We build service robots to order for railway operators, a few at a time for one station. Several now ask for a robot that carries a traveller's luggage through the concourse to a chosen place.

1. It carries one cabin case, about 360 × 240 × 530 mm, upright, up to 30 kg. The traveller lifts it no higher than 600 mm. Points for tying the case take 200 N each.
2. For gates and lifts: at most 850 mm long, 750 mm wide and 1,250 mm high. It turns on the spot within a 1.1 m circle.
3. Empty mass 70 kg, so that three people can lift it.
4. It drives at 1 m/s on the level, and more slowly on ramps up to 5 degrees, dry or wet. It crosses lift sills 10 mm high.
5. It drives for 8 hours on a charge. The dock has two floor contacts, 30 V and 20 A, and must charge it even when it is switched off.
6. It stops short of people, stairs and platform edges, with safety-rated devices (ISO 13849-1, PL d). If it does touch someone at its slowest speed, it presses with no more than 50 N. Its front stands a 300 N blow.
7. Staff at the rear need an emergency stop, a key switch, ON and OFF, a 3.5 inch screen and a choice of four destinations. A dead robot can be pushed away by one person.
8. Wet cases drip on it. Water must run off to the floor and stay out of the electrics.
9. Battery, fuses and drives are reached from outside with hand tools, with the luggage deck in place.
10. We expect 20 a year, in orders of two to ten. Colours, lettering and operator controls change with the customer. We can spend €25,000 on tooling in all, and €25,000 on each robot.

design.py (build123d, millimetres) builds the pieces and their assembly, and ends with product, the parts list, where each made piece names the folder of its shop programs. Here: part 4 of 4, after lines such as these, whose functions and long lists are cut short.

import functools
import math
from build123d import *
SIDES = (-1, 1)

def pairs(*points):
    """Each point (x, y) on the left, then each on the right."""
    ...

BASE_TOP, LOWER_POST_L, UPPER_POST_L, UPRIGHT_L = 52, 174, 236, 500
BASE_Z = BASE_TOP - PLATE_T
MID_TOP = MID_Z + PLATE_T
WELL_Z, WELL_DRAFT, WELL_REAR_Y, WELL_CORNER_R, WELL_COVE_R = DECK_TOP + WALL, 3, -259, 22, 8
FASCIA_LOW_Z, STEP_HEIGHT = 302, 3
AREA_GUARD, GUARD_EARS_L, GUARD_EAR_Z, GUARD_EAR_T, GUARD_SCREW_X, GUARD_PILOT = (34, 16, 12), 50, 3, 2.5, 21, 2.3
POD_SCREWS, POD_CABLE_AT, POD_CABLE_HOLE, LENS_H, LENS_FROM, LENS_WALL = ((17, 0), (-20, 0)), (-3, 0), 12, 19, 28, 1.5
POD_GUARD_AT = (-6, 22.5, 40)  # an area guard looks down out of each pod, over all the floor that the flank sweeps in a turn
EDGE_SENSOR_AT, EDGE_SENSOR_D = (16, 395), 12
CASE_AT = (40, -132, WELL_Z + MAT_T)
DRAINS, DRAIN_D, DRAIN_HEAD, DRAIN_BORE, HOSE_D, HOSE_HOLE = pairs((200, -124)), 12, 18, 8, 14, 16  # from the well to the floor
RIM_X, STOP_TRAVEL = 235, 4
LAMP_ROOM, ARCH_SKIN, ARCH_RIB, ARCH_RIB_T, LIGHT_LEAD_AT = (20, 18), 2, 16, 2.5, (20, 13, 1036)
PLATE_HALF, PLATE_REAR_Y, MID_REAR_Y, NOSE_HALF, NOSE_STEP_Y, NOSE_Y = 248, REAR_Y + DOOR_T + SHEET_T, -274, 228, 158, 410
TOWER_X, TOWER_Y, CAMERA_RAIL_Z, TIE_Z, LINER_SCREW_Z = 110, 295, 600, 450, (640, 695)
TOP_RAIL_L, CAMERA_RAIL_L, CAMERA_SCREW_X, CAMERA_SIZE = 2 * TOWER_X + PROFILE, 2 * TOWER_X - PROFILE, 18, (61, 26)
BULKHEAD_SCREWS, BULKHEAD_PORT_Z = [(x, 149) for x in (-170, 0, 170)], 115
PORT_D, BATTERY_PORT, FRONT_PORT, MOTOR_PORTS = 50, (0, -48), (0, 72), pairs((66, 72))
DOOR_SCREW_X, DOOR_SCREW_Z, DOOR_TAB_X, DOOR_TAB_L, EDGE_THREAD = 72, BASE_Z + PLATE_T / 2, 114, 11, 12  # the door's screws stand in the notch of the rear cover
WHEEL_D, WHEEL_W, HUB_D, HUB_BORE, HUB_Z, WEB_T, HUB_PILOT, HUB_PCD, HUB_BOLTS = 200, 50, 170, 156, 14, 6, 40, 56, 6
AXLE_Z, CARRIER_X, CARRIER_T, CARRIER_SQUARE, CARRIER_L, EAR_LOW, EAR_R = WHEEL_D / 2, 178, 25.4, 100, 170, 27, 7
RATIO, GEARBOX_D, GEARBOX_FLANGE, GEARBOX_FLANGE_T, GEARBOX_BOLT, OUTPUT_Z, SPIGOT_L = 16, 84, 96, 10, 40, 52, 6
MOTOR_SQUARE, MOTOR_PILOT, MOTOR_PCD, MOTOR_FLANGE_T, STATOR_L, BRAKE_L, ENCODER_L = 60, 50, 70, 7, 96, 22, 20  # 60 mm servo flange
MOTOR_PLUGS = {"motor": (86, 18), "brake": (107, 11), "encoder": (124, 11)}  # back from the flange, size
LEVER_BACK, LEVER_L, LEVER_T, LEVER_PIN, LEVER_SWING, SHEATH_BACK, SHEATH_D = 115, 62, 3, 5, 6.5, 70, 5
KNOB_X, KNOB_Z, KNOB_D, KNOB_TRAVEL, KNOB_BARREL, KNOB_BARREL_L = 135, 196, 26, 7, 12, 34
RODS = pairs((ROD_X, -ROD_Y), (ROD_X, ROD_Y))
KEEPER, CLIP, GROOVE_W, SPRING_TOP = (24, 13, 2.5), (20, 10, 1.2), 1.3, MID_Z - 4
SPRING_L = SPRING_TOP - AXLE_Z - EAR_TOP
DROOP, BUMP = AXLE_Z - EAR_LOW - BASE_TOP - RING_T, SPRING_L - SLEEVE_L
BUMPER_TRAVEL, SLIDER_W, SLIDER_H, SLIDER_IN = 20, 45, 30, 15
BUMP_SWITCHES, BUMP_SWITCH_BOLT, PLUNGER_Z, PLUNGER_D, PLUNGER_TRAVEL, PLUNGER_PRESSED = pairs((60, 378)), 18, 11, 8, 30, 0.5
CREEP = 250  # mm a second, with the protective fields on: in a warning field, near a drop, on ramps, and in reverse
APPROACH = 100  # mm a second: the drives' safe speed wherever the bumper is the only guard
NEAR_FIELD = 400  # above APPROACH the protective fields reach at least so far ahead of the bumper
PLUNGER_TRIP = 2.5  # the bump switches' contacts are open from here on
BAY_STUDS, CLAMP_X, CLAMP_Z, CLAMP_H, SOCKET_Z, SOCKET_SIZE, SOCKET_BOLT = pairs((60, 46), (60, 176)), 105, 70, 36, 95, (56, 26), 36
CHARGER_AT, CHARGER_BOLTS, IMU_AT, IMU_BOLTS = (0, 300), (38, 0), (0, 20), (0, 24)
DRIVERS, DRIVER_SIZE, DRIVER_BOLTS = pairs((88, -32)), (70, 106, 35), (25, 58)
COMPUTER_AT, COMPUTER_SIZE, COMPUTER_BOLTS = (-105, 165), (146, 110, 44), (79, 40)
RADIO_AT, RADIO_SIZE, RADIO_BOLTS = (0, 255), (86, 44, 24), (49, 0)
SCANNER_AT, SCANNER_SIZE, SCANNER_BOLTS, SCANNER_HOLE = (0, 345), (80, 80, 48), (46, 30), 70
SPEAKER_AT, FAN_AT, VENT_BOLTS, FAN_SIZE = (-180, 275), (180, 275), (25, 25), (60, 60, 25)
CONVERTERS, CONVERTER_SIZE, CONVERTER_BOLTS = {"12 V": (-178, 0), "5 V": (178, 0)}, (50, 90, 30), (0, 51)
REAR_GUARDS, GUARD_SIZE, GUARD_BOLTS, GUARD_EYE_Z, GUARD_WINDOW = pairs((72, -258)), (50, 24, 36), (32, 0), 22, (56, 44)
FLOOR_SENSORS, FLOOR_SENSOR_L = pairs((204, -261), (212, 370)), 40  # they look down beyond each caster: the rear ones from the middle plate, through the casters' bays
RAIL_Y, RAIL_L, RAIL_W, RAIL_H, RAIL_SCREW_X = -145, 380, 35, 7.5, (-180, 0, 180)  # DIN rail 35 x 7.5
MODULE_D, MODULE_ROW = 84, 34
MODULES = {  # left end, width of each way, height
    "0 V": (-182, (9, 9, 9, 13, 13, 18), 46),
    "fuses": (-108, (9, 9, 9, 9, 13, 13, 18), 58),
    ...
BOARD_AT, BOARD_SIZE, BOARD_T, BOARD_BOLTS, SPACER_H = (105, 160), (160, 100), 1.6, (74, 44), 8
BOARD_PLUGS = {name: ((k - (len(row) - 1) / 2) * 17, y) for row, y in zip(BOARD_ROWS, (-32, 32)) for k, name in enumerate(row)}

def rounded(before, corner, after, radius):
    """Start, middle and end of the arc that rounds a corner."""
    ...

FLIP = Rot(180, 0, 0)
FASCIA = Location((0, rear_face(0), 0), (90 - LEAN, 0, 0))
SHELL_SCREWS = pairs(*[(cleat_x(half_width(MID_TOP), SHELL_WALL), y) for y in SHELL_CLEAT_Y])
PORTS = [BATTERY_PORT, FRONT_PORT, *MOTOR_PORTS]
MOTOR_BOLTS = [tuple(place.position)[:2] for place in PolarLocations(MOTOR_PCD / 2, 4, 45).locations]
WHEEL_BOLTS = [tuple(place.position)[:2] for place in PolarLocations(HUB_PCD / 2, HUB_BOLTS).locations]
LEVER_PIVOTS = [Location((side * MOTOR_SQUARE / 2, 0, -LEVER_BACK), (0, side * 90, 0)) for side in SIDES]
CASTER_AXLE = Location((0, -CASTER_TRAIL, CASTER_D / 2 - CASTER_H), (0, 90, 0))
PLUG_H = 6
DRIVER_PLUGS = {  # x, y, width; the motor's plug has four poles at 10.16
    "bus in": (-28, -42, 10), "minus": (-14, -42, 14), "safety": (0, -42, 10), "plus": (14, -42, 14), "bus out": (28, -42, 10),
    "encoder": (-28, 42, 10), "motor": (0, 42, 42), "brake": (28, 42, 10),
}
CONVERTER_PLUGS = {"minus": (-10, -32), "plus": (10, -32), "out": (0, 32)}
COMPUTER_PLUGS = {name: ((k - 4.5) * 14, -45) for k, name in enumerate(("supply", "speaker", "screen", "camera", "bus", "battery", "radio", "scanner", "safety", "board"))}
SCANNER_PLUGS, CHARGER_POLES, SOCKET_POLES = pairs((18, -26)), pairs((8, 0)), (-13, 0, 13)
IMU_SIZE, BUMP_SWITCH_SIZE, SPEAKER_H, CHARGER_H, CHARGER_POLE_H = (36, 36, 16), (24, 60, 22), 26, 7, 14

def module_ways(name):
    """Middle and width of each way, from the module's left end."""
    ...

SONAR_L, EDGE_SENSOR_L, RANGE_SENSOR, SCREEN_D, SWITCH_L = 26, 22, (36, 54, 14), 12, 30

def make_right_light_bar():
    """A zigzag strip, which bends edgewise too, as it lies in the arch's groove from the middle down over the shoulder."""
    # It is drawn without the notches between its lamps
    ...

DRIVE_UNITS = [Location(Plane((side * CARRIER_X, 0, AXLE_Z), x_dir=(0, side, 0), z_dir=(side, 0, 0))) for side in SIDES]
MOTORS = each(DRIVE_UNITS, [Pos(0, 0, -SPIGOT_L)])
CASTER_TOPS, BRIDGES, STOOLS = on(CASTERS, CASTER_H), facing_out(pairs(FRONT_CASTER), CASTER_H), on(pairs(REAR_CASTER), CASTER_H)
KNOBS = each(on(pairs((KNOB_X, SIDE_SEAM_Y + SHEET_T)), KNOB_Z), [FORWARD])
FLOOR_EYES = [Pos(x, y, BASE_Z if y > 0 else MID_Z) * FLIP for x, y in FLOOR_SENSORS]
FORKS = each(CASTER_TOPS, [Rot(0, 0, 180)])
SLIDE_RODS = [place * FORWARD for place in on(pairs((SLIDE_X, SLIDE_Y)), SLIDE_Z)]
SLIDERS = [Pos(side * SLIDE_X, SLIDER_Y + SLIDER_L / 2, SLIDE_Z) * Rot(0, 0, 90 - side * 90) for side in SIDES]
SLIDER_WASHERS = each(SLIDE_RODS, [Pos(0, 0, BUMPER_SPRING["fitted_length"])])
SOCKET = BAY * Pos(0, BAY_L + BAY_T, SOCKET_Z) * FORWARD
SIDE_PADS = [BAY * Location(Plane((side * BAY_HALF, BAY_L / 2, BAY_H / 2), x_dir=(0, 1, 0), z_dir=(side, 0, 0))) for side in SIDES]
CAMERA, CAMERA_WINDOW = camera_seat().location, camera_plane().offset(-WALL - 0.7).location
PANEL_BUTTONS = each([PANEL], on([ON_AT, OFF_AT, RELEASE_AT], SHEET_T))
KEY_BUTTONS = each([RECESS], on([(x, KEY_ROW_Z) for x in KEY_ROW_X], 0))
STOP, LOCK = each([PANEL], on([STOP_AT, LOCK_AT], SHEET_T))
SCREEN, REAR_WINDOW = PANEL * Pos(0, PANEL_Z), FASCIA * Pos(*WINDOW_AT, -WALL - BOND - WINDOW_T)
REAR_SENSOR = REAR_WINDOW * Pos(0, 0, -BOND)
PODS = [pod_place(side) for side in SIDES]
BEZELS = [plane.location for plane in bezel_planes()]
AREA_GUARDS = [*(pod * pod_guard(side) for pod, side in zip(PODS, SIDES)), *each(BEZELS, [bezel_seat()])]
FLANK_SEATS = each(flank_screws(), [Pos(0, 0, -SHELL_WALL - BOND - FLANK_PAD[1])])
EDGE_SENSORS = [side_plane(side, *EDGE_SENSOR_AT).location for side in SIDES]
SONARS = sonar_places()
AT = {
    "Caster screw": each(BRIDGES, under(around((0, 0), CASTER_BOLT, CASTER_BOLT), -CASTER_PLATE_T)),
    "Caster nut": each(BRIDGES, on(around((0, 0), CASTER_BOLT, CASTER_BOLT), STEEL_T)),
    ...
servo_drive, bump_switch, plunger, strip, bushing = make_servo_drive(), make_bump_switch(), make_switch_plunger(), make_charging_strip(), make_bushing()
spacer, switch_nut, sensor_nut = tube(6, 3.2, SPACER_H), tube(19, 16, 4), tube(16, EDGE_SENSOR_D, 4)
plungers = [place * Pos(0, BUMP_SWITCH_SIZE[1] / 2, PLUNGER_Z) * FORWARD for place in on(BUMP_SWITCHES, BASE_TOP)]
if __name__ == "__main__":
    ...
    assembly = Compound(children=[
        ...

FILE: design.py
        *[place * bushing for place in AT["Bushing"]],  # Bushing
        *[place * switch_nut for place in AT["Switch nut"]],  # Switch nut
        *[place * sensor_nut for place in AT["Sensor nut"]],  # Sensor nut
        *[place * sensor_nut for place in AT["Release nut"]],  # Release nut
    ])

    # ============================================================ pieces
    WHITE, SLATE, SILVER, OPAL, NYLON = "#f4f3ee paint", "#5c5e60 paint", "#b8b8b4 paint", "#cfe4ff plastic", "#dcdcd6 plastic"
    MADE = [
        ("ABS", WHITE, ("Front shell", "Fascia", "Bumper", "Rear cover")),
        ("ABS", SLATE, ("Liner", "Deck tray")),
        ("ABS", SILVER, ("Left skirt", "Right skirt")),
        ("acrylic", "black plastic", ("Black panel", "Camera window")),
        ("acrylic", "#3a3c3c plastic", ("Rear window",)),
        ("acrylic", "#d8242a plastic", ("Red marker",)),
        ("rubber", "#4a4c4e rubber", ("Deck mat",)),
        ("rubber EPDM", "grey rubber", ("Panel gasket",)),
        ("foam", "black rubber", ("Guard mask",)),
        ("PA12", WHITE, ("Guard bezel",)),
        ("PA12", SLATE, ("Left lamp pod", "Right lamp pod", "Strap anchor", "Left hood rail", "Right hood rail")),
        ("PA12", OPAL, ("Left light arch", "Right light arch")),
        ("resin", OPAL, ("Pod lens",)),
        ("PA12", NYLON, ("Skirt jaw", "Skirt peg", "Skirt ear", "Leaning cleat", "Flank cleat", "Flank pad", "Left bumper bracket", "Right bumper bracket", "Fascia rib", "Liner rib", "Crown bridge", "Battery guide")),
        ("mild steel S235", "#26282a paint", ("Bottom plate",)),
        ("aluminium 6061-T6", "aluminium", ("Middle plate", "Carrier", "Slider", "Wheel hub")),
        ("aluminium 5052-H32", "aluminium", ("Deck plate", "Bulkhead", "Camera bracket", "Operator plate")),
        ("aluminium 5052-H32", "#26282a aluminium", ("Door plate",)),
        ("aluminium 6063-T6", "aluminium", ("Lower post", "Upper post", "Upright", "Top rail", "Camera rail")),
        ("mild steel S235", "zinc steel", ("Caster bridge", "Caster stool", "Slide bracket", "Battery clamp")),
        ("steel DC01", "zinc steel", ("Battery bay",)),
        ("hardened shaft steel", "steel", ("Guide rod",)),
        ("spring steel", "blackened steel", ("Wheel spring", "Bumper spring")),
        ("FR4", "green plastic", ("Main board",)),
    ]
    STANDARD = {
        "CLINCH M4": ("Camera clinch nut",),
        "CLINCH M5": ("Bay clinch nut",),
        "DIN6799 10": ("Spring clip",),
        "INSERT M4x8": ("Skirt insert", "Shell insert", "Bumper insert", "Lid insert", "Fascia insert", "Crown insert", "Flank insert", "Pod insert"),
        "ISO10511 M3": ("Panel nut",),
        "ISO10511 M4": ("Socket nut", "Liner nut"),
        "ISO7040 M5": ("Bay nut",),
        "ISO7040 M6": ("Caster nut",),
        "ISO10642 M4x10": ("Tray screw",),
        "ISO4762 M4x25": ("Tie screw", "Bracket screw"),
        "ISO4762 M4x30": ("Liner screw",),
        "ISO4762 M4x35": ("Fan screw",),
        "ISO4762 M4x40": ("Bumper screw",),
        "ISO4762 M5x16": ("Motor screw",),
        "ISO4762 M6x25": ("Gearbox screw",),
        "ISO4762 M6x35": ("Rail joint screw",),
        "ISO7089 M12": ("Spring washer", "Slider washer"),
        "ISO7380 M3x16": ("Board screw",),
        "ISO7380 M3x6": ("Camera screw",),
        "ISO7380 M4x10": ("Base unit screw", "Unit screw", "Skirt screw"),
        "ISO7380 M4x12": ("Door screw", "Lid screw", "Fascia screw", "Hood screw", "Pod screw"),
        "ISO7380 M4x16": ("Shell screw", "Skirt ear screw"),
        "ISO7380 M4x8": ("DIN rail screw", "Battery guide screw"),
        "ISO7380 M5x10": ("Clamp screw", "Slide screw"),
        "ISO7380 M5x12": ("Bridge screw",),
        "ISO7380 M5x8": ("Bulkhead screw",),
        "ISO7380 M6x10": ("Rear caster screw",),
        "ISO7380 M6x12": ("Stool screw",),
        "ISO7380 M6x16": ("Caster screw", "Rod screw", "Wheel screw"),
        "ISO7380 M6x20": ("Lower frame screw", "Middle plate screw", "Upper frame screw", "Deck screw", "Slide rod screw"),
        "STUD M3x12": ("Panel stud",),
        "STUD M4x12": ("Socket stud",),
        "STUD M5x15": ("Bay stud",),
        "TAPPING 2.9x9.5": ("Guard screw",),
    }

    def thread(d, pitch, points, start, end, male=False):
        return [{"male": male, "d": d, "pitch": pitch, "from": [x, y, start], "to": [x, y, end]} for x, y in points]

    def bought(name, finish, grams, material=None, **words):
        return {"bought": name, "finish": finish, "grams": grams, **({"material": material} if material else {}), **words}

    GEARBOX = "planetary wheel gearbox 16:1, 96 mm flange, 2250 N radial"
    MOTOR = "brushless servo motor 60 mm, 24 V 400 W, with encoder and 1.3 Nm holding brake with monitored hand release"
    RELEASE, GUARD = "pull cable with turn-to-lock knob, M12 barrel, 7 mm stroke", "compact safety time-of-flight area sensor, 90 x 90 degrees, 2 m, IP65, 24 V 1 W"
    LAP = "self-adhesive EPDM lip profile 17 x 1.5"
    CASTER = "swivel caster, polyurethane wheel 75 x 26, plate 60 x 60, 80 kg"
    BUMP_SWITCH = f"plunger limit switch 24 V, two NC contacts, {PLUNGER_TRAVEL} mm travel, opening within {PLUNGER_TRIP} mm"
    STOP_BUTTON = "emergency stop switch 16 mm, 30 mm head, two NC contacts, 24 V"
    BUTTON, KEY = "push button 16 mm with square bezel 18, 24 V", "push button 16 mm with square bezel 20, 24 V"
    CONTACTS, CASE = "charging contact block with blocking diode, two poles, 30 V 20 A", "cabin suitcase, hard shell"
    BARREL = thread(16, 1, [(0, 0)], 0, -12, male=True)
    pieces = {
        **{name: {"folder": name.lower().replace(" ", "_"), "material": material, "finish": finish} for material, finish, names in MADE for name in names},
        **{name: {"bought": size} for size, names in STANDARD.items() for name in names},
        "Flank screw": {"bought": "ISO7380 M4x16", "finish": WHITE},
        "Caster plate": bought(CASTER, "zinc steel", 150, "steel"),
        "Caster fork": bought(CASTER, "zinc steel", 170, "steel"),
        "Caster wheel": bought(CASTER, "black rubber", 130, "polyurethane"),
        "Tyre": bought("polyurethane tyre 200 / 170 x 50, 93 Shore A", "black rubber", 520, "polyurethane"),
        "Guide bush": bought("sintered bronze bush 12 x 16 x 20", "bronze", 12, "sintered bronze"),
        "Ball bush": bought("linear ball bushing LM12UU, 12 x 21 x 30, with wiper seals", "steel", 42, "steel"),
        "Stop ring": bought("rubber buffer ring 12 x 24 x 6", "black rubber", 3, "rubber"),
        "Stop sleeve": bought("polyurethane buffer sleeve 12 x 18 x 62, 90 Shore A", "black rubber", 12, "TPU"),
        "Gearbox housing": bought(GEARBOX, "blackened steel", 1250, "steel", threads=thread(5, 0.8, MOTOR_BOLTS, -SPIGOT_L, 12 - SPIGOT_L)),
        "Gearbox output": bought(GEARBOX, "steel", 950, "steel", threads=thread(6, 1, WHEEL_BOLTS, OUTPUT_Z, OUTPUT_Z - 12)),
        "Gearbox sun": bought(GEARBOX, "steel", 45, "steel"),
        "Gearbox bearing": bought(GEARBOX, "steel", 130, "steel"),
        "Gearbox seal": bought(GEARBOX, "black rubber", 10, "rubber NBR"),
        "Motor stator": bought(MOTOR, "#202224 paint", 520, "aluminium"),
        "Motor winding": bought(MOTOR, "copper", 600, "copper"),
        "Motor rotor": bought(MOTOR, "steel", 430, "steel"),
        "Motor bearing": bought(MOTOR, "steel", 30, "steel"),
        "Motor brake": bought(MOTOR, "blackened steel", 400, "steel"),
        "Motor encoder": bought(MOTOR, "#b02420 plastic", 90, "PBT-GF30"),
        "Brake lever": bought(MOTOR, "zinc steel", 35, "steel"),
        "Release barrel": bought(RELEASE, "zinc steel", 28, "steel", threads=thread(KNOB_BARREL, 1, [(0, 0)], 0, -KNOB_BARREL_L, male=True)),
        "Release knob": bought(RELEASE, "#d8343c plastic", 12),
        "Release nut": bought("ring nut M12x1", "steel", 3, "brass", threads=thread(KNOB_BARREL, 1, [(0, 0)], 0, 4)),
        "Bump switch": bought(BUMP_SWITCH, "#d9b018 plastic", 45),
        "Switch plunger": bought(BUMP_SWITCH, "steel", 10),
        "Battery": bought("lithium iron phosphate battery pack 25.6 V 45 Ah, 60 A rated, 130 A peak, with folding handle, protection board, thermistor, output switch, and charge poles and inlet ahead of that switch", "#26282a plastic", 10000),
        "Battery socket": bought("floating blind-mate battery socket, two poles 150 A, two charge poles 30 A, data, wake and enable", "black plastic", 130),
        "Battery pad": bought("self-adhesive EPDM foam pad 150 x 30 x 6", "black rubber", 4, "foam"),
        "Battery side pad": bought("self-adhesive EPDM foam pad 150 x 40 x 3 with slip film", "black rubber", 3, "foam"),
        "Battery top pad": bought("self-adhesive EPDM foam pad 100 x 25 x 12 with slip film", "black rubber", 5, "foam"),
        "Charging block": bought(CONTACTS, "black plastic", 70),
        "Charging strip": bought(CONTACTS, "copper", 24, "copper"),
        "Inertial unit": bought("inertial measurement unit 5 V 0.3 W", "#d8701c plastic", 30),
        "Servo drive": bought("servo drive 24 V, 20 A rated, 60 A peak, CAN, safe stop, safe speed, safe torque off and brake output", "#2c2e30 paint", 300, "aluminium"),
        "Computer": bought("fanless embedded computer 12 V 35 W with Ethernet, CAN and RS-232", "#6a6e72 aluminium", 1200, "aluminium"),
        "Radio": bought("wireless LAN client 5 V 3 W", "#30343a plastic", 150),
        "Scanner": bought(f"safety laser scanner 270 degrees, 24 V 6 W, with selectable fields, creep field set to {NEAR_FIELD} mm clear ahead", "#e0b414 plastic", 800),
        "Rear guard": bought("safety time-of-flight area sensor, 90 degrees, 24 V 1.5 W", "#e0b414 plastic", 80),
        "Flank guard": bought(GUARD, "black plastic", 20),
        "Front guard": bought(GUARD, "black plastic", 20),
        "Floor sensor": bought("optical drop sensor M12 with safety output, 24 V 0.4 W", "steel", 25, threads=thread(EDGE_SENSOR_D, 1, [(0, 0)], 0, -FLOOR_SENSOR_L, male=True)),
        "Speaker": bought("loudspeaker 8 ohm 3 W", "black plastic", 90),
        "Fan": bought("fan 60 x 25, 5 V 1 W", "black plastic", 55),
        "Fan guard": bought("wire guard for a 60 mm fan", "chrome", 10, "steel"),
        "DIN rail": bought("DIN rail 35 x 7.5, 380 long", "zinc steel", 135, "steel"),
        "Computer converter": bought("cased DC converter 24 V to 12 V 60 W", "#8a9096 plastic", 220),
        "Logic converter": bought("cased DC converter 24 V to 5 V 30 W", "#8a9096 plastic", 130),
        "Terminal block": bought("common terminal block 150 A for DIN rail", "#2858b0 plastic", 140),
        "Fuse block": bought("fuse block for DIN rail with 125 A main fuse, two 60 A drive fuses and blade fuses of 7.5, 5, 5 and 3 A", "black plastic", 280),
        "Charge fuse holder": bought("two-pole fuse holder for DIN rail with 25 A fuses", "black plastic", 70),
        "Contactor": bought("two-pole DC contactor 24 V, 2 x 80 A, with mirror contact, for DIN rail", "#c8c8c2 plastic", 450),
        "Pre-charge unit": bought("pre-charge relay 24 V with two 10 ohm resistors, for DIN rail", "#8a9096 plastic", 80),
        "Safety controller": bought("safety controller 24 V 4 W with Ethernet, for DIN rail", "#e0b414 plastic", 390),
        "Depth camera": bought("depth camera, USB 5 V 3.5 W", "black plastic", 100, threads=thread(3, 0.5, pairs((CAMERA_SCREW_X, 0)), 0, 6)),
        "Sonar": bought("ultrasonic sensor 5 V 0.1 W", "black plastic", 12),
        "Sonar sleeve": bought("rubber sleeve for an ultrasonic sensor", "black rubber", 2, "rubber"),
        "Side sensor": bought("proximity sensor M12, NPN open collector, 5 V 0.1 W", "steel", 20, threads=thread(EDGE_SENSOR_D, 1, [(0, 0)], 0, -EDGE_SENSOR_L, male=True)),
        "Sensor nut": bought("ring nut M12x1", "steel", 3, "brass", threads=thread(EDGE_SENSOR_D, 1, [(0, 0)], 0, 4)),
        "Range sensor": bought("time-of-flight range sensor 5 V 0.5 W", "black plastic", 25),
        "Pod lamp": bought("LED module, blue, 5 V 0.3 W", "#5aa8ff plastic", 4),
        "Left light bar": bought("side-bending zigzag LED strip 6 x 1.6, least edgewise radius 15, blue, 5 V 1.2 W, left", "#5aa8ff plastic", 5, flexible=True),
        "Right light bar": bought("side-bending zigzag LED strip 6 x 1.6, least edgewise radius 15, blue, 5 V 1.2 W, right", "#5aa8ff plastic", 5, flexible=True),
        "Shell seal": bought("self-adhesive EPDM sponge P-profile 7 x 6, white", "#f4f3ee rubber", 25, "foam"),
        **{name: bought(f"{LAP}, {name.lower()}", "grey rubber", grams, "rubber EPDM") for name, grams in (("Left tray lap", 16), ("Right tray lap", 16), ("Fascia lap", 4), ("Shell lap", 5))},
        "Fascia seal": bought("MS polymer sealant, grey", "#5c5e60 rubber", 3, "rubber"),
        "Skirt grommet": bought("rubber grommet 8 x 14 for 5 mm sheet", "black rubber", 1.5, "rubber EPDM"),
        "Liner seal": bought("MS polymer sealant, grey", "#5c5e60 rubber", 5, "rubber"),
        "Drain": bought("flush drain fitting 12 mm with hose barb", "black plastic", 4, "PVC"),
        "Drain hose": bought("soft PVC hose 10 x 14", "grey rubber", 40, "TPE", tube=HOSE_D),
        "Cover washer": bought("thick washer DIN 7349 M4", "zinc steel", 1.2, "steel"),
        "Screen": bought("3.5 inch display module, USB 5 V 1 W", "#7d8b9c plastic", 70),
        "Stop switch": bought(STOP_BUTTON, "#e8c81c plastic", 25, threads=BARREL),
        "Stop knob": bought(STOP_BUTTON, "#d8343c plastic", 8),
        "Key switch": bought("key switch 16 mm, two contacts, 24 V", "#9a9ea2 plastic", 25, threads=BARREL),
        "Panel button": bought(BUTTON, "black plastic", 12, threads=BARREL),
        "On cap": bought(BUTTON, "#20a060 plastic", 1),
        "Off cap": bought(BUTTON, "#c82034 plastic", 1),
        "Release cap": bought(BUTTON, "#f0a818 plastic", 1),
        "Destination button": bought(KEY, "black plastic", 12, threads=BARREL),
        "Destination cap": bought(KEY, "black plastic", 1),
        "Switch nut": bought("ring nut M16x1", "black plastic", 1, "PA6", threads=thread(16, 1, [(0, 0)], 0, 4)),
        "Strap pin": bought("dowel pin 4 x 45, hardened stainless steel", "steel", 4.4, "stainless steel 420"),
        "Board spacer": bought("spacer 3.2 x 6 x 8", "white plastic", 0.3, "PA6"),
        "Bushing": bought("open cable bushing 50 mm", "black rubber", 6, "rubber"),
        "Suitcase": bought(CASE, "#55565a plastic", 2400, "PC", prop=True),
        "Suitcase trim": bought(CASE, "black plastic", 900, "PA6", prop=True),
    }

    def copies(name, *numbers):
        return [f"{name}-{k}" for k in numbers]

    def share(name, k, count):
        """The k-th lot of count copies."""
        return copies(name, *range(count * (k - 1) + 1, count * k + 1))

    def every(name):
        return share(name, 1, len(AT[name]))

    def of(k, *names):
        return [f"{name}-{k}" for name in names]

    def joined(kind, firsts, seconds):
        """Each of the firsts to its share of the seconds."""
        return [[first, seconds[k * len(seconds) // len(firsts)], kind] for k, first in enumerate(firsts)]

    # ============================================================ bodies and joints
    HANDS, CORNERS = {1: "left", 2: "right"}, {1: "left rear", 2: "left front", 3: "right rear", 4: "right front"}
    X, Y, Z = [1, 0, 0], [0, 1, 0], [0, 0, 1]
    spot = lambda place: [round(value, 3) for value in place.position]
    out = lambda place: [round(value, 5) for value in place.z_axis.direction]
    gearbox = lambda k: of(k, "Gearbox housing", "Gearbox seal") + share("Gearbox bearing", k, 2)
    motor = lambda k: of(k, "Motor stator", "Motor winding", "Motor brake", "Motor encoder") + share("Motor bearing", k, 2)
    bodies, joints = {"frame": ["Bottom plate-1"]}, []
    for k, hand in HANDS.items():
        axle = spot(DRIVE_UNITS[k - 1])
        bodies[f"{hand} carrier"] = of(k, "Carrier") + gearbox(k) + motor(k) + share("Guide bush", k, 4) + share("Gearbox screw", k, 4) + share("Motor screw", k, 4)
        bodies[f"{hand} wheel"] = of(k, "Wheel hub", "Tyre", "Gearbox output") + share("Wheel screw", k, HUB_BOLTS)
        bodies[f"{hand} rotor"] = of(k, "Motor rotor", "Gearbox sun")
        bodies[f"{hand} plunger"] = of(k, "Switch plunger")
        bodies[f"{hand} lever"], bodies[f"{hand} knob"] = of(k, "Brake lever"), of(k, "Release knob")
        joints += [
            # 0 is the ride height on a level floor; below it the wheel drops into a dip.
            {"name": f"{hand} suspension", "type": "slide", "on": "frame", "moves": f"{hand} carrier", "at": [*RODS[2 * k - 1], AXLE_Z], "axis": Z, "range": [-DROOP, BUMP]},
            {"name": f"{hand} wheel", "type": "hinge", "on": f"{hand} carrier", "moves": f"{hand} wheel", "at": axle, "axis": [-1, 0, 0]},
            {"name": f"{hand} rotor", "type": "hinge", "on": f"{hand} carrier", "moves": f"{hand} rotor", "at": axle, "axis": [-1, 0, 0]},
            {"name": f"{hand} bump switch", "type": "slide", "on": "frame", "moves": f"{hand} plunger", "at": spot(plungers[k - 1]), "axis": Y, "range": [PLUNGER_PRESSED - PLUNGER_TRAVEL, PLUNGER_PRESSED]},
            {"name": f"{hand} brake release", "type": "slide", "on": "frame", "moves": f"{hand} knob", "at": spot(KNOBS[k - 1]), "axis": Y, "range": [0, KNOB_TRAVEL], "holds_by": of(k, "Release barrel", "Release knob")},
            {"name": f"{hand} brake lever", "type": "hinge", "on": f"{hand} carrier", "moves": f"{hand} lever", "at": spot(MOTORS[k - 1] * Pos(0, 0, -LEVER_BACK)), "axis": out(MOTORS[k - 1] * LEVER_PIVOTS[1]), "range": [0, LEVER_SWING]},
        ]
    for k, corner in CORNERS.items():
        bodies[f"{corner} fork"], bodies[f"{corner} caster"] = of(k, "Caster fork"), of(k, "Caster wheel")
        joints += [
            {"name": f"{corner} swivel", "type": "hinge", "on": "frame", "moves": f"{corner} fork", "at": spot(CASTER_TOPS[k - 1]), "axis": Z},
            {"name": f"{corner} caster", "type": "hinge", "on": f"{corner} fork", "moves": f"{corner} caster", "at": spot(FORKS[k - 1] * CASTER_AXLE), "axis": [-1, 0, 0]},
        ]
    brackets, bumper_fastenings = of(1, "Left bumper bracket", "Right bumper bracket"), [copy for name in ("Bumper insert", "Bumper screw", "Lid insert", "Lid screw") for copy in every(name)]
    bodies["bumper"] = ["Bumper-1", *share("Slider", 1, 2), *share("Slider washer", 1, 2), *every("Ball bush"), *brackets, *bumper_fastenings, *every("Cover washer")[6:], *share("Sonar", 1, 3), *share("Sonar sleeve", 1, 3)]
    bodies["stop knob"] = ["Stop knob-1"]
    joints += [
        {"name": "bumper", "type": "slide", "on": "frame", "moves": "bumper", "at": spot(SLIDERS[1]), "axis": [0, -1, 0], "range": [0, BUMPER_TRAVEL]},
        {"name": "stop button", "type": "slide", "on": "frame", "moves": "stop knob", "at": spot(STOP), "axis": out(STOP * FLIP), "range": [0, STOP_TRAVEL]},
    ]

    # Glue is a methacrylate adhesive; on the door's skin and the screen it is an elastic one.
    joins = [
        *joined("press", share("Guide bush", 1, 8), share("Carrier", 1, 2)),
        *joined("glue", every("Ball bush"), share("Slider", 1, 2)),
        *joined("snap", share("Spring clip", 1, 4), share("Guide rod", 1, 4)),
        *joined("glue", share("Tyre", 1, 2), share("Wheel hub", 1, 2)),
        *joined("press", share("Stop ring", 1, 6), share("Guide rod", 1, 6)),
        *joined("press", share("Stop sleeve", 1, 6), share("Guide rod", 1, 6)),
        *joined("press", every("Bay stud") + every("Socket stud") + every("Bay clinch nut"), ["Battery bay-1"]),
        *joined("press", share("Charging strip", 1, 2), ["Charging block-1"]),
        *joined("press", every("Camera clinch nut"), ["Camera bracket-1"]),
        *joined("press", every("Panel stud"), ["Operator plate-1"]),
        *joined("press", every("Bushing"), ["Middle plate-1"] * len(PORTS) + ["Bulkhead-1"]),
        *joined("snap", modules := of(1, "Terminal block", "Fuse block", "Charge fuse holder", "Contactor", "Pre-charge unit", "Safety controller"), ["DIN rail-1"]),
        *joined("press", every("Shell insert"), share("Leaning cleat", 1, 4)),
        *joined("press", every("Bumper insert"), brackets),
        *joined("press", every("Lid insert"), brackets),
        *joined("press", every("Skirt insert"), copies("Skirt jaw", 2, 4)),
        *joined("press", every("Skirt grommet"), ["Deck plate-1"]),
        *joined("press", share("Skirt peg", 1, 4), every("Skirt grommet")),
        *joined("press", every("Flank insert"), share("Flank cleat", 1, 2)),
        *joined("press", every("Fascia insert"), share("Fascia rib", 1, 2)),
        *joined("glue", every("Liner nut"), share("Liner rib", 1, 2)),
        *joined("press", every("Crown insert"), ["Crown bridge-1"]),
        *joined("press", every("Pod insert"), pods := of(1, "Left lamp pod", "Right lamp pod")),
        *joined("glue", every("Strap pin"), share("Strap anchor", 1, 6) + (hood_rails := of(1, "Left hood rail", "Right hood rail"))),
        *joined("press", share("Sonar", 1, 3), share("Sonar sleeve", 1, 3)),
        *joined("press", share("Sonar sleeve", 1, 3), ["Bumper-1"]),
        *joined("glue", share("Skirt peg", 1, 4), skirts := of(1, "Left skirt", "Right skirt")),
        *joined("glue", share("Skirt jaw", 1, 4), skirts),
        *joined("glue", share("Skirt ear", 1, 2), skirts),
        *joined("glue", brackets, ["Bumper-1"]),
        *joined("glue", share("Leaning cleat", 1, 4) + of(1, "Crown bridge", "Camera window", "Shell seal"), ["Front shell-1"]),
        *joined("glue", share("Guard bezel", 1, 2) + share("Flank pad", 1, 2) + share("Shell lap", 1, 2), ["Front shell-1"]),
        *joined("glue", share("Liner rib", 1, 2) + share("Flank cleat", 1, 2) + hood_rails, ["Liner-1"]),
        *joined("glue", arches := of(1, "Left light arch", "Right light arch"), hood_rails),
        *joined("glue", light_bars := of(1, "Left light bar", "Right light bar"), arches),
        *joined("glue", share("Strap anchor", 1, 6) + share("Drain", 1, 2) + (tray_laps := of(1, "Left tray lap", "Right tray lap")), ["Deck tray-1"]),
        *joined("glue", ["Fascia seal-1"] * 2, of(1, "Deck tray", "Fascia")),
        *joined("glue", ["Liner seal-1"] * 2, of(1, "Deck tray", "Liner")),
        *joined("press", share("Drain hose", 1, 2), share("Drain", 1, 2)),
        *joined("glue", share("Pod lens", 1, 2), pods),
        *joined("glue", share("Pod lamp", 1, 2), pods),
        *joined("glue", share("Fascia rib", 1, 2) + share("Fascia lap", 1, 2) + ["Rear window-1"], ["Fascia-1"]),
        *joined("glue", share("Guard mask", 1, 2), share("Rear guard", 1, 2)),
        *joined("glue", share("Battery side pad", 1, 2), ["Battery bay-1"]),
        *joined("glue", share("Battery top pad", 1, 2), ["Middle plate-1"]),
        *joined("glue", door_skin := of(1, "Rear cover", "Black panel") + share("Red marker", 1, 2), ["Door plate-1"]),
        ["Range sensor-1", "Rear window-1", "glue"],
        ["Screen-1", "Operator plate-1", "glue"],
        ["Battery pad-1", "Battery clamp-1", "glue"],
        ["Deck mat-1", "Deck tray-1", "rests"],
        ["Suitcase trim-1", "Deck mat-1", "rests"],
    ]

    # ============================================================ order of assembly
    ABOVE, BELOW, AHEAD, BEHIND = [0, 0, 1], [0, 0, -1], [0, 1, 0], [0, -1, 0]

    def put(names, way=None, travel=60):
        return {"put": names, **({"from": way, "travel": travel} if way else {})}

    def fit(names, travel=45, sign=1):
        """Fastenings, each along its own axis."""
        ways = {}
        for copy in names:
            name, k = copy.rsplit("-", 1)
            ways.setdefault(tuple(sign * value + 0.0 for value in out(AT[name][int(k) - 1])), []).append(copy)
        return [put(together, list(way), travel) for way, together in ways.items()]

    def built(name, steps, way, travel):
        return [{"group": name, "steps": steps}, put([f"@{name}"], way, travel)]

    def with_inserts(name, holder, inserts, way, travel=60):
        return built(name, [put([holder]), *fit(inserts, 15)], way, travel)

    caster = lambda k: put(of(k, "Caster plate", "Caster fork", "Caster wheel"), BELOW)
    order = [put(["Bottom plate-1"])]
    for k, hand in HANDS.items():
        order += built(f"{hand} front caster", [put(of(k, "Caster bridge")), caster(2 * k), *fit(share("Caster screw", k, 4), 120), *fit(share("Caster nut", k, 4))], ABOVE, 120)
    order += [
        *fit(every("Bridge screw")),
        put(copies("Floor sensor", 2, 4), BELOW),
        *fit(copies("Sensor nut", 4, 6)),
        put(["Charging block-1", *share("Charging strip", 1, 2)], BELOW, 30),
        put(["Inertial unit-1"], ABOVE),
        *(put(of(k, "Bump switch", "Switch plunger"), ABOVE) for k in HANDS),
        *fit(every("Base unit screw")),
        *built("battery bay", [
            put(["Battery bay-1"]),
            *fit(every("Bay stud") + every("Socket stud"), 20, -1),
            *fit(every("Bay clinch nut")),
            put(["Battery socket-1"], AHEAD),
            *fit(every("Socket nut")),
            *(put(of(k, "Battery side pad"), out(place * FLIP), 30) for k, place in enumerate(SIDE_PADS, 1)),
        ], ABOVE, 80),
        *fit(every("Bay nut")),
        put(share("Guide rod", 1, 4), ABOVE),
        *fit(share("Rod screw", 1, 4)),
        put(share("Stop ring", 1, 4), ABOVE, 180),
    ]
    for k, hand in HANDS.items():
        outward, inward = out(DRIVE_UNITS[k - 1]), out(DRIVE_UNITS[k - 1] * FLIP)
        order += built(f"{hand} drive", [
            put(of(k, "Carrier")),
            *fit(share("Guide bush", k, 4)),
            put(gearbox(k) + of(k, "Gearbox output", "Gearbox sun"), outward),
            *fit(share("Gearbox screw", k, 4)),
            put(motor(k) + of(k, "Motor rotor", "Brake lever"), inward),
            *fit(share("Motor screw", k, 4), 140),
            *built(f"{hand} wheel", [put(of(k, "Wheel hub")), put(of(k, "Tyre"), inward)], outward, 70),
            *fit(share("Wheel screw", k, HUB_BOLTS)),
        ], ABOVE, 240)
        order += built(f"{hand} bumper slide", [
            put(of(k, "Slide bracket")),
            *built(f"{hand} slide rod", [
                put(of(4 + k, "Guide rod")),
                put(of(4 + k, "Stop sleeve"), BEHIND, 100),
                put(of(k, "Bumper spring"), BEHIND, 100),
                put(of(k, "Slider washer"), AHEAD, 100),
                *built(f"{hand} slider", [put(of(k, "Slider")), *fit(share("Ball bush", k, 2))], AHEAD, 100),
                put(of(4 + k, "Stop ring"), AHEAD),
            ], ABOVE, 50),
            *fit(share("Slide rod screw", k, 2)),
        ], ABOVE, 60)
    order += [
        *fit(every("Slide screw"), 120),
        put(share("Stop sleeve", 1, 4), ABOVE, 100),
        put(share("Wheel spring", 1, 4), ABOVE, 110),
        put(share("Spring washer", 1, 4), ABOVE, 30),  # with the wheels hanging, each spring is pressed down by 9, with 31 N, for its clip
        *(put(share("Spring clip", k, 2), out(place), 25) for k, place in enumerate(DRIVE_UNITS, 1)),
        put(share("Lower post", 1, 4), ABOVE),
        *fit(every("Lower frame screw")),
        *built("bulkhead", [put(["Bulkhead-1"]), *fit(["Bushing-5"]), *(put(of(k, "Release barrel", "Release knob"), AHEAD) for k in HANDS), *fit(every("Release nut"))], ABOVE, 200),
        *fit(every("Bulkhead screw")),
        *built("electronics", [
            put(["Middle plate-1"]),
            *(step for k, hand in HANDS.items() for step in built(f"{hand} rear caster", [put(of(k, "Caster stool")), caster(2 * k - 1), *fit(share("Rear caster screw", k, 4), 120)], BELOW, 60)),
            put(share("Battery guide", 1, 2) + copies("Floor sensor", 1, 3), BELOW),
            *fit(every("Stool screw") + every("Battery guide screw") + copies("Sensor nut", 3, 5)),
            put(share("Battery top pad", 1, 2), BELOW),
            put(share("Upper post", 1, 4) + share("Upright", 1, 2), ABOVE),
            *fit(every("Upper frame screw")),
            *fit(share("Bushing", 1, len(PORTS))),
            put(["DIN rail-1"], ABOVE),
            *fit(every("DIN rail screw")),
            put(modules, ABOVE),
            put(share("Servo drive", 1, 2) + share("Rear guard", 1, 2) + of(1, "Computer converter", "Logic converter", "Computer", "Radio", "Scanner", "Speaker", "Fan"), ABOVE),
            put(["Fan guard-1"], ABOVE),
            put(share("Guard mask", 1, 2), BEHIND, 20),
            *fit(every("Unit screw") + every("Fan screw") + every("Board spacer")),
            put(["Main board-1"], ABOVE),
            *fit(every("Board screw")),
        ], ABOVE, 240),
        *fit(share("Rod screw", 2, 4) + every("Middle plate screw")),
    ]
    front, back = out(FASCIA), out(FASCIA * FLIP)
    order += [
        *built("fascia", [
            put(["Fascia-1"]),
            *(step for k in HANDS for step in with_inserts(f"fascia rib {k}", f"Fascia rib-{k}", of(k, "Fascia insert"), AHEAD)),
            put(share("Fascia lap", 1, 2), back),
            put(["Panel gasket-1"], front),
            *built("operator panel", [
                put(["Operator plate-1"]),
                *fit(every("Panel stud"), 20, -1),
                put(["Screen-1"], back),
                put(of(1, "Stop switch", "Stop knob"), front),
                put(["Key switch-1"], front),
                *(put([f"Panel button-{k}", f"{name} cap-1"], front) for k, name in enumerate(("On", "Off", "Release"), 1)),
                *fit(share("Switch nut", 1, 5)),
            ], front, 70),
            *fit(every("Panel nut")),
            *(put(of(k, "Destination button", "Destination cap"), front) for k in range(1, 5)),
            *fit(copies("Switch nut", 6, 7, 8, 9)),
            put(["Rear window-1"], back),
            put(["Range sensor-1"], back),
        ], BEHIND, 120),
        *fit(share("Fascia screw", 1, 2)),
        put(["Deck plate-1"], ABOVE, 320),
        *fit(every("Deck screw") + every("Tie screw") + share("Fascia screw", 2, 2)),
        *built("camera", [
            put(["Camera bracket-1"]),
            *fit(every("Camera clinch nut"), 15),
            put(["Depth camera-1"], out(CAMERA)),
            *fit(every("Camera screw"), 15),
            put(["Camera rail-1"], AHEAD),
            *fit(every("Bracket screw")),
        ], AHEAD, 60),
        put(["Top rail-1"], ABOVE),
        *fit(every("Rail joint screw")),
        *built("deck tray", [
            put(["Deck tray-1"]),
            *(step for k in range(1, 7) for step in built(f"anchor {k}", [put(of(k, "Strap anchor")), *fit(of(k, "Strap pin"), 55)], BELOW, 140)),
            *(put([lap], [-side, 1, 0], 20) for lap, side in zip(tray_laps, SIDES)),
            *(step for k, place in enumerate(PODS, 1) for step in built(f"pod {k}", [
                put([pods[k - 1]]),
                *fit(share("Pod insert", k, 2), 15),
                put(of(k, "Pod lamp"), out(place * FLIP), 70),
                put(of(k, "Pod lens"), BEHIND),
                put(of(k, "Flank guard"), out(AREA_GUARDS[k - 1]), 30),
                *fit(share("Guard screw", k, 2)),
            ], out(place), 30)),
            *fit(every("Pod screw")),
            *(put(of(k, "Side sensor"), out(place)) for k, place in enumerate(EDGE_SENSORS, 1)),
            *fit(share("Sensor nut", 1, 2)),
            put(share("Drain", 1, 2), ABOVE),
            put(share("Drain hose", 1, 2), BELOW),
        ], ABOVE, 480),
        *fit(every("Tray screw") + every("Skirt grommet")),
        {"put": ["Fascia seal-1"], "in_place": "poured"},
        *built("liner", [
            put(["Liner-1"]),
            *(step for k in HANDS for step in with_inserts(f"liner rib {k}", f"Liner rib-{k}", share("Liner nut", k, 2), AHEAD)),
            *(step for k in HANDS for step in with_inserts(f"flank cleat {k}", f"Flank cleat-{k}", of(k, "Flank insert"), AHEAD)),
            *(step for k in HANDS for step in built(f"hood rail {k}", [put([hood_rails[k - 1]]), *fit(of(6 + k, "Strap pin"), 55)], AHEAD, 80)),
            *(step for k, side in zip(HANDS, SIDES) for step in built(f"arch {k}", [put([arches[k - 1]]), put([light_bars[k - 1]], [-side, 0, -1])], ABOVE, 130)),
        ], BEHIND, 320),
        *fit(every("Liner screw")),
        {"put": ["Liner seal-1"], "in_place": "poured"},
        *built("front shell", [
            put(["Front shell-1"]),
            *(step for k, (x, _) in enumerate(SHELL_SCREWS, 1) for step in with_inserts(f"cleat {k}", f"Leaning cleat-{k}", of(k, "Shell insert"), [-math.copysign(1, x), 0, 0])),
            *with_inserts("crown bridge", "Crown bridge-1", every("Crown insert"), BELOW),
            put(["Camera window-1"], out(CAMERA_WINDOW)),
            *(step for k, place in enumerate(BEZELS, 1) for step in built(f"front guard {k}", [put(of(k, "Guard bezel")), put(of(k, "Front guard"), out(AREA_GUARDS[k + 1]), 30), *fit(share("Guard screw", k + 2, 2))], out(place), 30)),
            *(put(of(k, "Flank pad", "Shell lap"), out(place * FLIP), 20) for k, place in enumerate(FLANK_SEATS, 1)),
            put(["Shell seal-1"], BEHIND),
        ], AHEAD, 420),
        *fit(every("Cover washer")[:6], 15),
        *fit(every("Shell screw") + every("Hood screw") + every("Flank screw")),
        *built("bumper", [
            put(["Bumper-1"]),
            *(step for k, bracket in enumerate(brackets, 1) for step in with_inserts(f"bumper bracket {k}", bracket, share("Bumper insert", k, 2) + share("Lid insert", k, 2), BELOW, 140)),
            *fit(every("Lid screw")),
            *(step for k, place in enumerate(SONARS, 1) for step in (put(of(k, "Sonar sleeve"), out(place)), put(of(k, "Sonar"), out(place * FLIP)))),
        ], AHEAD, 300),
        *fit(every("Cover washer")[6:]),
        *fit(every("Bumper screw")),
    ]
    for (k, hand), side in zip(HANDS.items(), SIDES):  # wheels, drives and fuses lie behind the skirts
        inward = [-side, 0, 0]
        blocks = [put(of(2 * k - 1, "Skirt jaw") + of(k, "Skirt ear") + share("Skirt peg", k, 2), inward), *with_inserts(f"{hand} front jaw", f"Skirt jaw-{2 * k}", of(k, "Skirt insert"), inward)]
        order += built(f"{hand} skirt", [put([skirts[k - 1]]), *blocks], [side, 0, 0], 90)

    order += [
        *fit(every("Skirt screw") + every("Skirt ear screw")),
        put(["Battery-1"], BEHIND, 240),
        *built("battery clamp", [put(["Battery clamp-1"]), put(["Battery pad-1"], AHEAD)], BEHIND, 60),
        *fit(every("Clamp screw")),
        {"group": "door", "steps": [put(["Door plate-1"]), *(put([name], BEHIND) for name in door_skin)]},
        {"put": ["@door"], "turn": {"at": [0, PLATE_REAR_Y + DOOR_TAB_L, FASCIA_LOW_Z + 8], "axis": X, "angle": -3}, "path": [[0, 0, -14], [0, -50, 0]]},
        *fit(every("Door screw")),
        put(["Deck mat-1"], ABOVE, 100),
        {"put": ["Suitcase-1", "Suitcase trim-1"], "path": [[0, -10, 0], [0, 0, 36], [0, -320, 0]]},
    ]

    # ============================================================ cables
    RED, BLACK, GREY_LEAD, ORANGE, GREEN, YELLOW, BLUE = (f"{colour} rubber" for colour in ("red", "black", "grey", "orange", "green", "yellow", "blue"))

    def cable(d, finish, *corners, body="frame"):
        """Through the corners, each rounded. Its first end may lie on a moving body, from which it swings free to the first corner's end."""
        spots = [Vector(corner) for corner in corners]
        marks = [(spots[0], spots[1] - spots[0])]
        for a, b, c in zip(spots, spots[1:], spots[2:]):
            start, _, end = rounded(a, b, c, 3.1 * d)
            marks += [(start, b - a), (end, c - b)]
        marks.append((spots[-1], spots[-1] - spots[-2]))
        if body != "frame":
            marks[1:3] = [(spots[1] + (spots[2] - spots[1]).normalized() * min(85, (spots[2] - spots[1]).length / 2), spots[2] - spots[1])]
        return {"d": d, "finish": finish, "through": [["frame" if k else body, [round(v, 2) for v in at], [round(v, 4) for v in way.normalized()]] for k, (at, way) in enumerate(marks)]}

    def down_to(start, end, z, across_first=False, least=42):
        """At height z from over start to over end, lengthwise and across, and down."""
        (x0, y0, *_), (x1, y1, _) = start, end
        corner = [(x1, y0, z) if across_first else (x0, y1, z)] * (min(abs(x1 - x0), abs(y1 - y0)) > least)
        return [(x0, y0, z), *corner, (x1, y1, z), end]

    def link(d, finish, start, end, z):
        return cable(d, finish, start, *down_to(start, end, z, least=max(42, 10 * d)))

    def from_cover(d, finish, place, depth, end, across_first=False):
        start = (place * Pos(0, 0, -depth)).position
        return cable(d, finish, *down_to(tuple(start), end, start.Z, across_first))

    def from_front_bay(d, finish, corners, y, end, z, body="frame"):
        """Aft through the bulkhead, and up through the middle plate at y."""
        x, _, height = corners[-1]
        return cable(d, finish, *corners, (x, y, height), *down_to((x, y), end, z), body=body)

    def terminal(name, row, k, shift=0):
        x, _, height = MODULES[name]
        return (x + module_ways(name)[k][0], RAIL_Y + row * MODULE_ROW + shift, MID_TOP + height + PLUG_H)

    def plug(at, offset_, z):
        return (at[0] + offset_[0], at[1] + offset_[1], z)

    driver = lambda k, name: plug(DRIVERS[k - 1], DRIVER_PLUGS[name], MID_TOP + DRIVER_SIZE[2] + PLUG_H)
    converted = lambda rail, name: plug(CONVERTERS[rail], CONVERTER_PLUGS[name], MID_TOP + CONVERTER_SIZE[2] + PLUG_H)
    computer = lambda name: plug(COMPUTER_AT, COMPUTER_PLUGS[name], MID_TOP + COMPUTER_SIZE[2] + PLUG_H)
    board = lambda name, shift=0: plug((BOARD_AT[0] + shift, BOARD_AT[1]), BOARD_PLUGS[name], MID_TOP + SPACER_H + BOARD_T)
    scanner = [plug(SCANNER_AT, at, MID_TOP + SCANNER_SIZE[2] + PLUG_H) for at in SCANNER_PLUGS]
    minus, data, plus = (spot(SOCKET * Pos(x, -SOCKET_SIZE[1] / 2, 13)) for x in SOCKET_POLES)
    wake, enable = (spot(SOCKET * Pos(x, -SOCKET_SIZE[1] / 2, 5)) for x in (-2.5, 2.5))
    charge = [spot(SOCKET * Pos(x, -SOCKET_SIZE[1] / 2, 19.5)) for x in (-7.5, 7.5)]
    imu, lens_side = (*IMU_AT, BASE_TOP + IMU_SIZE[2] + PLUG_H), spot(CAMERA * Pos(-CAMERA_SIZE[0] / 2, 0, CAMERA_SIZE[1] / 2))

    step_lead, head_lead = ([spot(place * Pos(0, 0, -AREA_GUARD[2] - back)) for back in (0, 38)] for place in AREA_GUARDS[2:])
    head_lead += [(60, TOWER_Y - 22, 790), (60, TOWER_Y - 22, 570), (60, TOWER_Y, 520)]

    def button_leads(places, name):
        """One signal wire from each button to the board's plug; their common is looped from button to button, and on to pin 1."""
        pins = [board(name, (k - len(places) / 2) * 2.5) for k in range(len(places) + 1)]
        common = lambda place, back=0: spot(place * Pos(-4, 0, -SWITCH_L - back))
        return [
            *(from_cover(1.5, GREY_LEAD, place * Pos(4, 0, 0), SWITCH_L, pin) for place, pin in zip(places, pins[1:])),
            *(cable(1.5, BLACK, common(a), common(a, 16), common(b, 16), common(b)) for a, b in zip(places, places[1:])),
            from_cover(1.5, BLACK, places[-1] * Pos(0, -4, 0), SWITCH_L, pins[0]),
        ]

    # Rails; each has a fuse way of its own
    #   25.6 V battery, 125 A main fuse (way 6), 123 A for 2 s: battery socket - fuse block; return on the terminal block. 25 mm2.
    #   25.6 V drives, each 20 A rated and 60 A for 2 s: a 60 A fuse (ways 4 and 5) - a pole of the contactor - servo drive. 10 mm2.
    #     The pre-charge unit (7.5 A fuse, way 3; 5.1 A at first) bridges each pole with 10 ohm for a second before the contactor closes.
    #   25.6 V safety, 1.9 A, 5 A fuse (way 2): safety controller, which feeds scanner, guards, floor sensors, both coils, and each drive's logic and brake.
    #   5 V: 3 A fuse (way 1), 1.3 A - logic converter - main board (1.5 A fuse), which feeds sonars, range sensors, inertial unit, lamps and fan.
    #     Its leads for supply (JST VH), computer (PH) and ON and OFF (XA) each fit one socket only; the others are XH, with one pin-out for each pin count.
    #   12 V, 5 A: 5 A fuse (way 0), 2.7 A - computer converter - computer, which feeds camera, screen, radio and speaker.
    #   29 V charge, 20 A: charging contacts - two-pole holder with 25 A fuses - the battery's charge poles, ahead of its output switch. 4 mm2.
    #     It meets no other rail, so a robot that is switched off charges and stays dead. The diode keeps the bare contacts dead.
    # Each servo drive has one cable each to its motor (three phases and earth, 4 x 2.5 mm2), its brake and its encoder; CAN links both to the computer.
    # The brake's cable also carries the switch of its hand release: while a release knob is out, the drives get no torque.
    # Scanner, the rear, flank and front guards, floor sensors, bump switches and stop button go to the safety controller, each by two channels.
    # On a trip the drives ramp down at 1.2 m/s2, which the tyres give laden on a wet floor: 480 mm from full speed, with the response time.
    # At rest the torque goes off and the brakes drop. Only the stop button opens the contactor.
    # The drives report speed and direction to it. It allows more than CREEP only while the front guards find level floor, within 20 mm, up to 900 ahead
    # of the front casters; so an edge or the head of a ramp is met at CREEP. From there a floor sensor stops it at full torque, before a caster reaches the edge.
    # CREEP also holds on ramps, in reverse, in turns on the spot and in every warning field. The flank guards stop a turn, the upper front guard an approach.
    # Going ahead at CREEP, scanner and front guards stop it for anything within NEAR_FIELD. To dock or to edge closer, the safety controller draws these fields in
    # only while the safe speed of both drives holds the wheels to APPROACH; overspeed trips it. From APPROACH a bump stops it at full torque, within the bumper's free stroke.
    # Ethernet links the safety controller to the computer: it reports every input and the cause of a stop, and takes the request to reset.
    # After a bump or at an edge it then allows CREEP away from the cause only; after the stop button it also needs that button let go and ON pressed.
    # Brake release button and key switch go to it too; ON, OFF and the destination buttons go to the main board.
    # The key's second contact enables the battery's output switch: with the key out, all rails but the charge are dead. A second contact of ON wakes
    # the battery; after OFF the computer shuts down and has the switch opened again.
    # A sheathed cable of several cores is drawn as one line, without its ties and the plugs at the covers
    cables = [
        link(10, RED, plus, terminal("fuses", 1, 6), 335),
        link(10, BLACK, minus, terminal("0 V", 1, 5), 322),
        link(4, GREY_LEAD, data, computer("battery"), 335),
        from_cover(3, GREY_LEAD, PANEL_BUTTONS[0] * Pos(0, 4, 0), SWITCH_L, wake),
        from_cover(3, GREY_LEAD, LOCK * Pos(0, 4, 0), SWITCH_L, enable),
        link(6.5, RED, terminal("fuses", -1, 5), terminal("contactor", -1, 0), 340),
        link(6.5, RED, terminal("fuses", -1, 4), terminal("contactor", -1, 1), 350),
        link(3, RED, terminal("fuses", -1, 3), terminal("pre-charge", -1, 0), 360),
        link(3, RED, terminal("fuses", -1, 2), terminal("safety", -1, 2), 367),
        link(3, BLACK, terminal("0 V", -1, 2), terminal("safety", -1, 3), 373),
        link(3, YELLOW, terminal("safety", -1, 1), terminal("pre-charge", -1, 1), 338),
        link(4, YELLOW, terminal("safety", -1, 0, 4), terminal("contactor", -1, 3, 4), 346),
        *(link(3, RED, terminal("pre-charge", 1, 1 - k, -5), terminal("contactor", 1, k, -5), 336 - 6 * k) for k in (0, 1)),
        link(3, RED, terminal("fuses", 1, 0), converted("12 V", "plus"), 310),
        link(3, BLACK, terminal("0 V", 1, 0), converted("12 V", "minus"), 298),
        link(3, RED, terminal("fuses", 1, 1), converted("5 V", "plus"), 396),
        link(3, BLACK, terminal("0 V", 1, 1), converted("5 V", "minus"), 401),
        link(5, BLACK, converted("12 V", "out"), computer("supply"), 305),
        link(4, BLACK, converted("5 V", "out"), board("supply"), 295),
        link(4, GREEN, driver(1, "bus in"), computer("bus"), 352),
        link(4, GREEN, driver(1, "bus out"), driver(2, "bus in"), 290),
        link(4, GREY_LEAD, computer("board"), board("computer"), 305),
        link(5, BLUE, scanner[0], computer("scanner"), 352),
        link(5, YELLOW, scanner[1], terminal("safety", 1, 2), 390),
        link(5, BLUE, computer("safety"), terminal("safety", 1, 9), 380),
        cable(4, YELLOW, *step_lead, *down_to(step_lead[-1], terminal("safety", 1, 5), 422)),
        cable(4, YELLOW, *head_lead, *down_to(head_lead[-1], terminal("safety", 1, 6), 427)),
        link(5, BLUE, (*RADIO_AT, MID_TOP + RADIO_SIZE[2] + PLUG_H), computer("radio"), 322),
        link(3, BLACK, (*SPEAKER_AT, MID_TOP + SPEAKER_H), computer("speaker"), 310),
        link(3, BLACK, (FAN_AT[0], FAN_AT[1] - FAN_SIZE[1] / 2 + 0.5, MID_TOP + FAN_SIZE[2]), board("fan"), 285),
        cable(3, GREY_LEAD, imu, (0, imu[1], 150), (0, FRONT_PORT[1] - 17, 185), *down_to((0, FRONT_PORT[1] - 17), board("IMU"), 285, True)),
        cable(4, BLACK, lens_side, (-60, *lens_side[1:]), (-60, TOWER_Y + 25, CAMERA_RAIL_Z + 25), *down_to((-60, TOWER_Y + 25), computer("camera"), 410)),
        from_cover(5, YELLOW, STOP, SWITCH_L, terminal("safety", -1, 4)),
        from_cover(3, YELLOW, PANEL_BUTTONS[2], SWITCH_L, terminal("safety", -1, 5)),
        from_cover(3, YELLOW, LOCK, SWITCH_L, terminal("safety", -1, 6)),
        from_cover(4, BLACK, SCREEN, SCREEN_D, computer("screen")),
        from_cover(3, GREY_LEAD, REAR_SENSOR, RANGE_SENSOR[2], board("rear sensor")),
        *button_leads(PANEL_BUTTONS[:2], "on off"),
        *button_leads(KEY_BUTTONS, "keys"),
    ]
    for k, place in enumerate(SONARS):
        corners = [spot(place * Pos(0, 0, -SONAR_L)), spot(place * Pos(0, 0, -SONAR_L - 25)), (8 * (k - 1), 270, BULKHEAD_PORT_Z + 12)]
        cables.append(from_front_bay(3, GREY_LEAD, corners, FRONT_PORT[1] + 10 + 2 * k, board(f"sonar {k + 1}"), 290 + 4 * k, body="bumper"))
    for (k, hand), side in zip(HANDS.items(), SIDES):
        for (name, (back, size)), d, finish, z in zip(MOTOR_PLUGS.items(), (10, 4, 5), (ORANGE, BLACK, GREEN), (308, 320, 328)):
            x, y, height = spot(MOTORS[k - 1] * Pos(side * 12, MOTOR_SQUARE / 2 + size / 2, -back))
            port = (side * min(abs(x), MOTOR_PORTS[-1][0] + 14), MOTOR_PORTS[-1][1])
            cables.append(cable(d, finish, (x, y, height), (*port, height), *down_to(port, driver(k, name), z), body=f"{hand} carrier"))
        switch, pole = (BUMP_SWITCHES[k - 1][0], BUMP_SWITCHES[k - 1][1] - BUMP_SWITCH_SIZE[1] / 2, BASE_TOP + PLUNGER_Z), plug(CHARGER_AT, CHARGER_POLES[k - 1], BASE_Z + CHARGER_POLE_H)
        lamp = [spot(PODS[k - 1] * Pos(POD_CABLE_AT[0] - dx, 0, z)) for dx, z in ((8.5, 24), (8.5, 19), (0, 6))]
        x, (_, y, z) = side * 80, LIGHT_LEAD_AT
        strip_end = make_right_light_bar().closest_points(Vector(LIGHT_LEAD_AT))[0].Z
        behind_liner = [(side * LIGHT_LEAD_AT[0], y, strip_end), (side * LIGHT_LEAD_AT[0], y, z + 4), (side * LIGHT_LEAD_AT[0], 80, z + 4), (x, 150, z), (x, TOWER_Y - 22, 790), (x, TOWER_Y - 22, 570), (x + side * 8, TOWER_Y, 520)]
        guard = (*REAR_GUARDS[k - 1], MID_TOP + GUARD_SIZE[2] + PLUG_H)
        rear_eye, front_eye = (spot(place * Pos(0, 0, -FLOOR_SENSOR_L)) for place in FLOOR_EYES[2 * k - 2 : 2 * k])
        flank_lead = [spot(PODS[k - 1] * Pos(POD_GUARD_AT[0], side * y_, z_)) for y_, z_ in ((POD_GUARD_AT[1] - AREA_GUARD[2], POD_GUARD_AT[2]), (-2.5, POD_GUARD_AT[2]), (-2.5, -20))]
        nipple, ferrule, barrel_end = spot(MOTORS[k - 1] * Pos(0, LEVER_L, LEVER_T / 2 - LEVER_BACK)), spot(MOTORS[k - 1] * Pos(0, LEVER_L, -SHEATH_BACK)), spot(KNOBS[k - 1] * Pos(0, 0, -KNOB_BARREL_L))
        outward = [side, 0, 0]
        sheath = [[f"{hand} carrier", ferrule, outward], [f"{hand} carrier", [side * KNOB_X, KNOB_X - abs(ferrule[0]), ferrule[2]], AHEAD], ["frame", barrel_end, AHEAD]]
        cables += [
            link(6.5, RED, driver(k, "plus"), terminal("contactor", 1, k - 1, 2), 348),
            link(6.5, BLACK, driver(k, "minus"), terminal("0 V", 1, 2 + k), 306 + 56 * (k - 1)),
            link(4, YELLOW, driver(k, "safety"), terminal("safety", 1, k - 1), 372),
            cable(4, YELLOW, guard, *down_to(guard, terminal("safety", -1, 6 + k), 350 - 6 * k, True)),
            cable(4, YELLOW, rear_eye, (*rear_eye[:2], 350), *down_to((rear_eye[0], RAIL_Y - 62), terminal("safety", -1, 8 + k), 350, True, 26)),
            cable(3, YELLOW, *flank_lead[:2], *down_to(flank_lead[2], terminal("safety", -1, 10 + k), flank_lead[2][2], True)[1:]),
            {"d": SHEATH_D, "finish": BLACK, "through": sheath},
            {"d": 1.5, "finish": "steel", "through": [[f"{hand} lever", nipple, outward], *sheath, [f"{hand} knob", spot(KNOBS[k - 1] * Pos(0, 0, -7 - KNOB_TRAVEL)), AHEAD]]},
            from_front_bay(4, YELLOW, [front_eye, (*front_eye[:2], BULKHEAD_PORT_Z + 11), (side * 170, front_eye[1], BULKHEAD_PORT_Z + 11), (side * 80, 200, BULKHEAD_PORT_Z + 11), (side * 6, 180, BULKHEAD_PORT_Z + 1)], FRONT_PORT[1], terminal("safety", 1, 6 + k), 408 + 5 * k),
            from_front_bay(4, YELLOW, [switch, (switch[0], switch[1] - 20, switch[2]), (side * 15, 240, BULKHEAD_PORT_Z - 2)], FRONT_PORT[1], terminal("safety", 1, 2 + k), 385 + 20 * (k - 1)),
            from_front_bay(4.5, (BLACK, RED)[k - 1], [pole, (*pole[:2], BULKHEAD_PORT_Z - 11)], FRONT_PORT[1] - 9, terminal("charge fuses", 1, k - 1), 378 - 10 * (k - 1)),
            link(4.5, (BLACK, RED)[k - 1], charge[k - 1], terminal("charge fuses", -1, k - 1), 384),
            cable(3, BLACK, *lamp[:2], *down_to(lamp[2], board(f"{hand} pod"), lamp[2][2], True)),
            from_cover(3, GREY_LEAD, EDGE_SENSORS[k - 1], EDGE_SENSOR_L, board(f"{hand} edge"), True),
            cable(3, BLACK, *behind_liner, *down_to(behind_liner[-1], board("arch", 1.6 * side), 404 + 2 * side)),
        ]

    product = {
        "name": "Station luggage robot",
        "yearly": 20,
        "pieces": pieces,
        "bodies": bodies,
        "joins": joins,
        "joints": joints,
        "stops": [
            *({"joint": f"{hand} suspension", "at": at, "between": [f"Carrier-{k}", f"{stop}-{2 * k}"]} for k, hand in HANDS.items() for at, stop in ((-DROOP, "Stop ring"), (BUMP, "Stop sleeve"))),
            {"joint": "bumper", "at": 0, "between": ["Slider-2", "Stop ring-6"]},
            {"joint": "bumper", "at": BUMPER_TRAVEL, "between": ["Slider washer-2", "Stop sleeve-6"]},
        ],
        "couples": [
            *({"follows": f"{hand} rotor", "drive": f"{hand} wheel", "ratio": RATIO, "between": of(k, "Gearbox sun", "Gearbox output"), "unit": True} for k, hand in HANDS.items()),
            *({"follows": f"{hand} brake lever", "drive": f"{hand} brake release", "ratio": math.degrees(1 / LEVER_L), "cable": True} for k, hand in HANDS.items()),
        ],
        "followers": [{"joint": f"{hand} bump switch", "between": [f"Switch plunger-{k}", "Bumper-1"], "toward": 1} for k, hand in HANDS.items()],
        "springs": [
            *({"copy": f"Wheel spring-{k}", "from": [f"{HANDS[(k + 1) // 2]} carrier", [x, y, SPRING_TOP - SPRING_L]], "to": ["frame", [x, y, SPRING_TOP]]} for k, (x, y) in enumerate(RODS, 1)),
            *({"copy": f"Bumper spring-{k}", "from": ["frame", spot(place)], "to": ["bumper", spot(SLIDER_WASHERS[k - 1])]} for k, place in enumerate(SLIDE_RODS, 1)),
        ],
        "rolls": {"along": Y, "wheels": [[f"{hand} wheel", f"Tyre-{k}"] for k, hand in HANDS.items()] + [[f"{corner} caster", f"Caster wheel-{k}"] for k, corner in CORNERS.items()]},
        "drives": [{"joint": f"{hand} wheel", "by": of(k, "Motor stator", "Motor rotor"), "rated": 17, "peak": 54, "speed": 573, "brake": True} for k, hand in HANDS.items()],
        "tools": [{"on": "Deck mat-1", "at": [0, CASE_AT[1], CASE_AT[2]], "payload_kg": 30}],
        "carries": [{"on": ["Deck mat-1"], "newtons": 300}],
        "cables": cables,
        "order": order,
        "show": [
            {"light": True, "seconds": 0.4},
            {"move": {"roll": 80, **{f"{corner} swivel": 180 for corner in CORNERS.values()}}, "seconds": 0.5},
            {"move": {"roll": 450}, "seconds": 0.7},
            {"move": {"roll": 550, "left suspension": BUMP, "right suspension": BUMP}, "seconds": 0.2},
            {"move": {"roll": 650, "left suspension": 0, "right suspension": 0}, "seconds": 0.2},
            {"move": {"roll": 650 + APPROACH}, "seconds": 1, "steady": True},
            {"move": {"roll": 650 + APPROACH + BUMPER_TRAVEL / 2, "bumper": BUMPER_TRAVEL / 2}, "seconds": 0.3},
            {"move": {"roll": 680, "bumper": 0, **{f"{corner} swivel": 0 for corner in CORNERS.values()}}, "seconds": 0.6},
            {"move": {"roll": 680 - 2 * CREEP}, "seconds": 2, "steady": True},
            {"move": {"stop button": STOP_TRAVEL}, "seconds": 0.3},
            {"move": {f"{hand} brake release": KNOB_TRAVEL for hand in HANDS.values()}, "seconds": 0.3},
        ],
        "spec": {
            "grams": 70000, "volts": 25.6, "watts": 129, "run_hours": 8,
            "loads": [{"on": "Strap pin-1", "newtons": 200, "way": Z}, {"on": "Bumper-1", "newtons": 300, "way": BEHIND}],
            "flows": [{"of": "rain water", "bar": 0, "in": [x, y, WELL_Z - 2], "out": [x, y, BASE_Z], "bore": DRAIN_BORE - 1} for x, y in DRAINS],
        },
    }
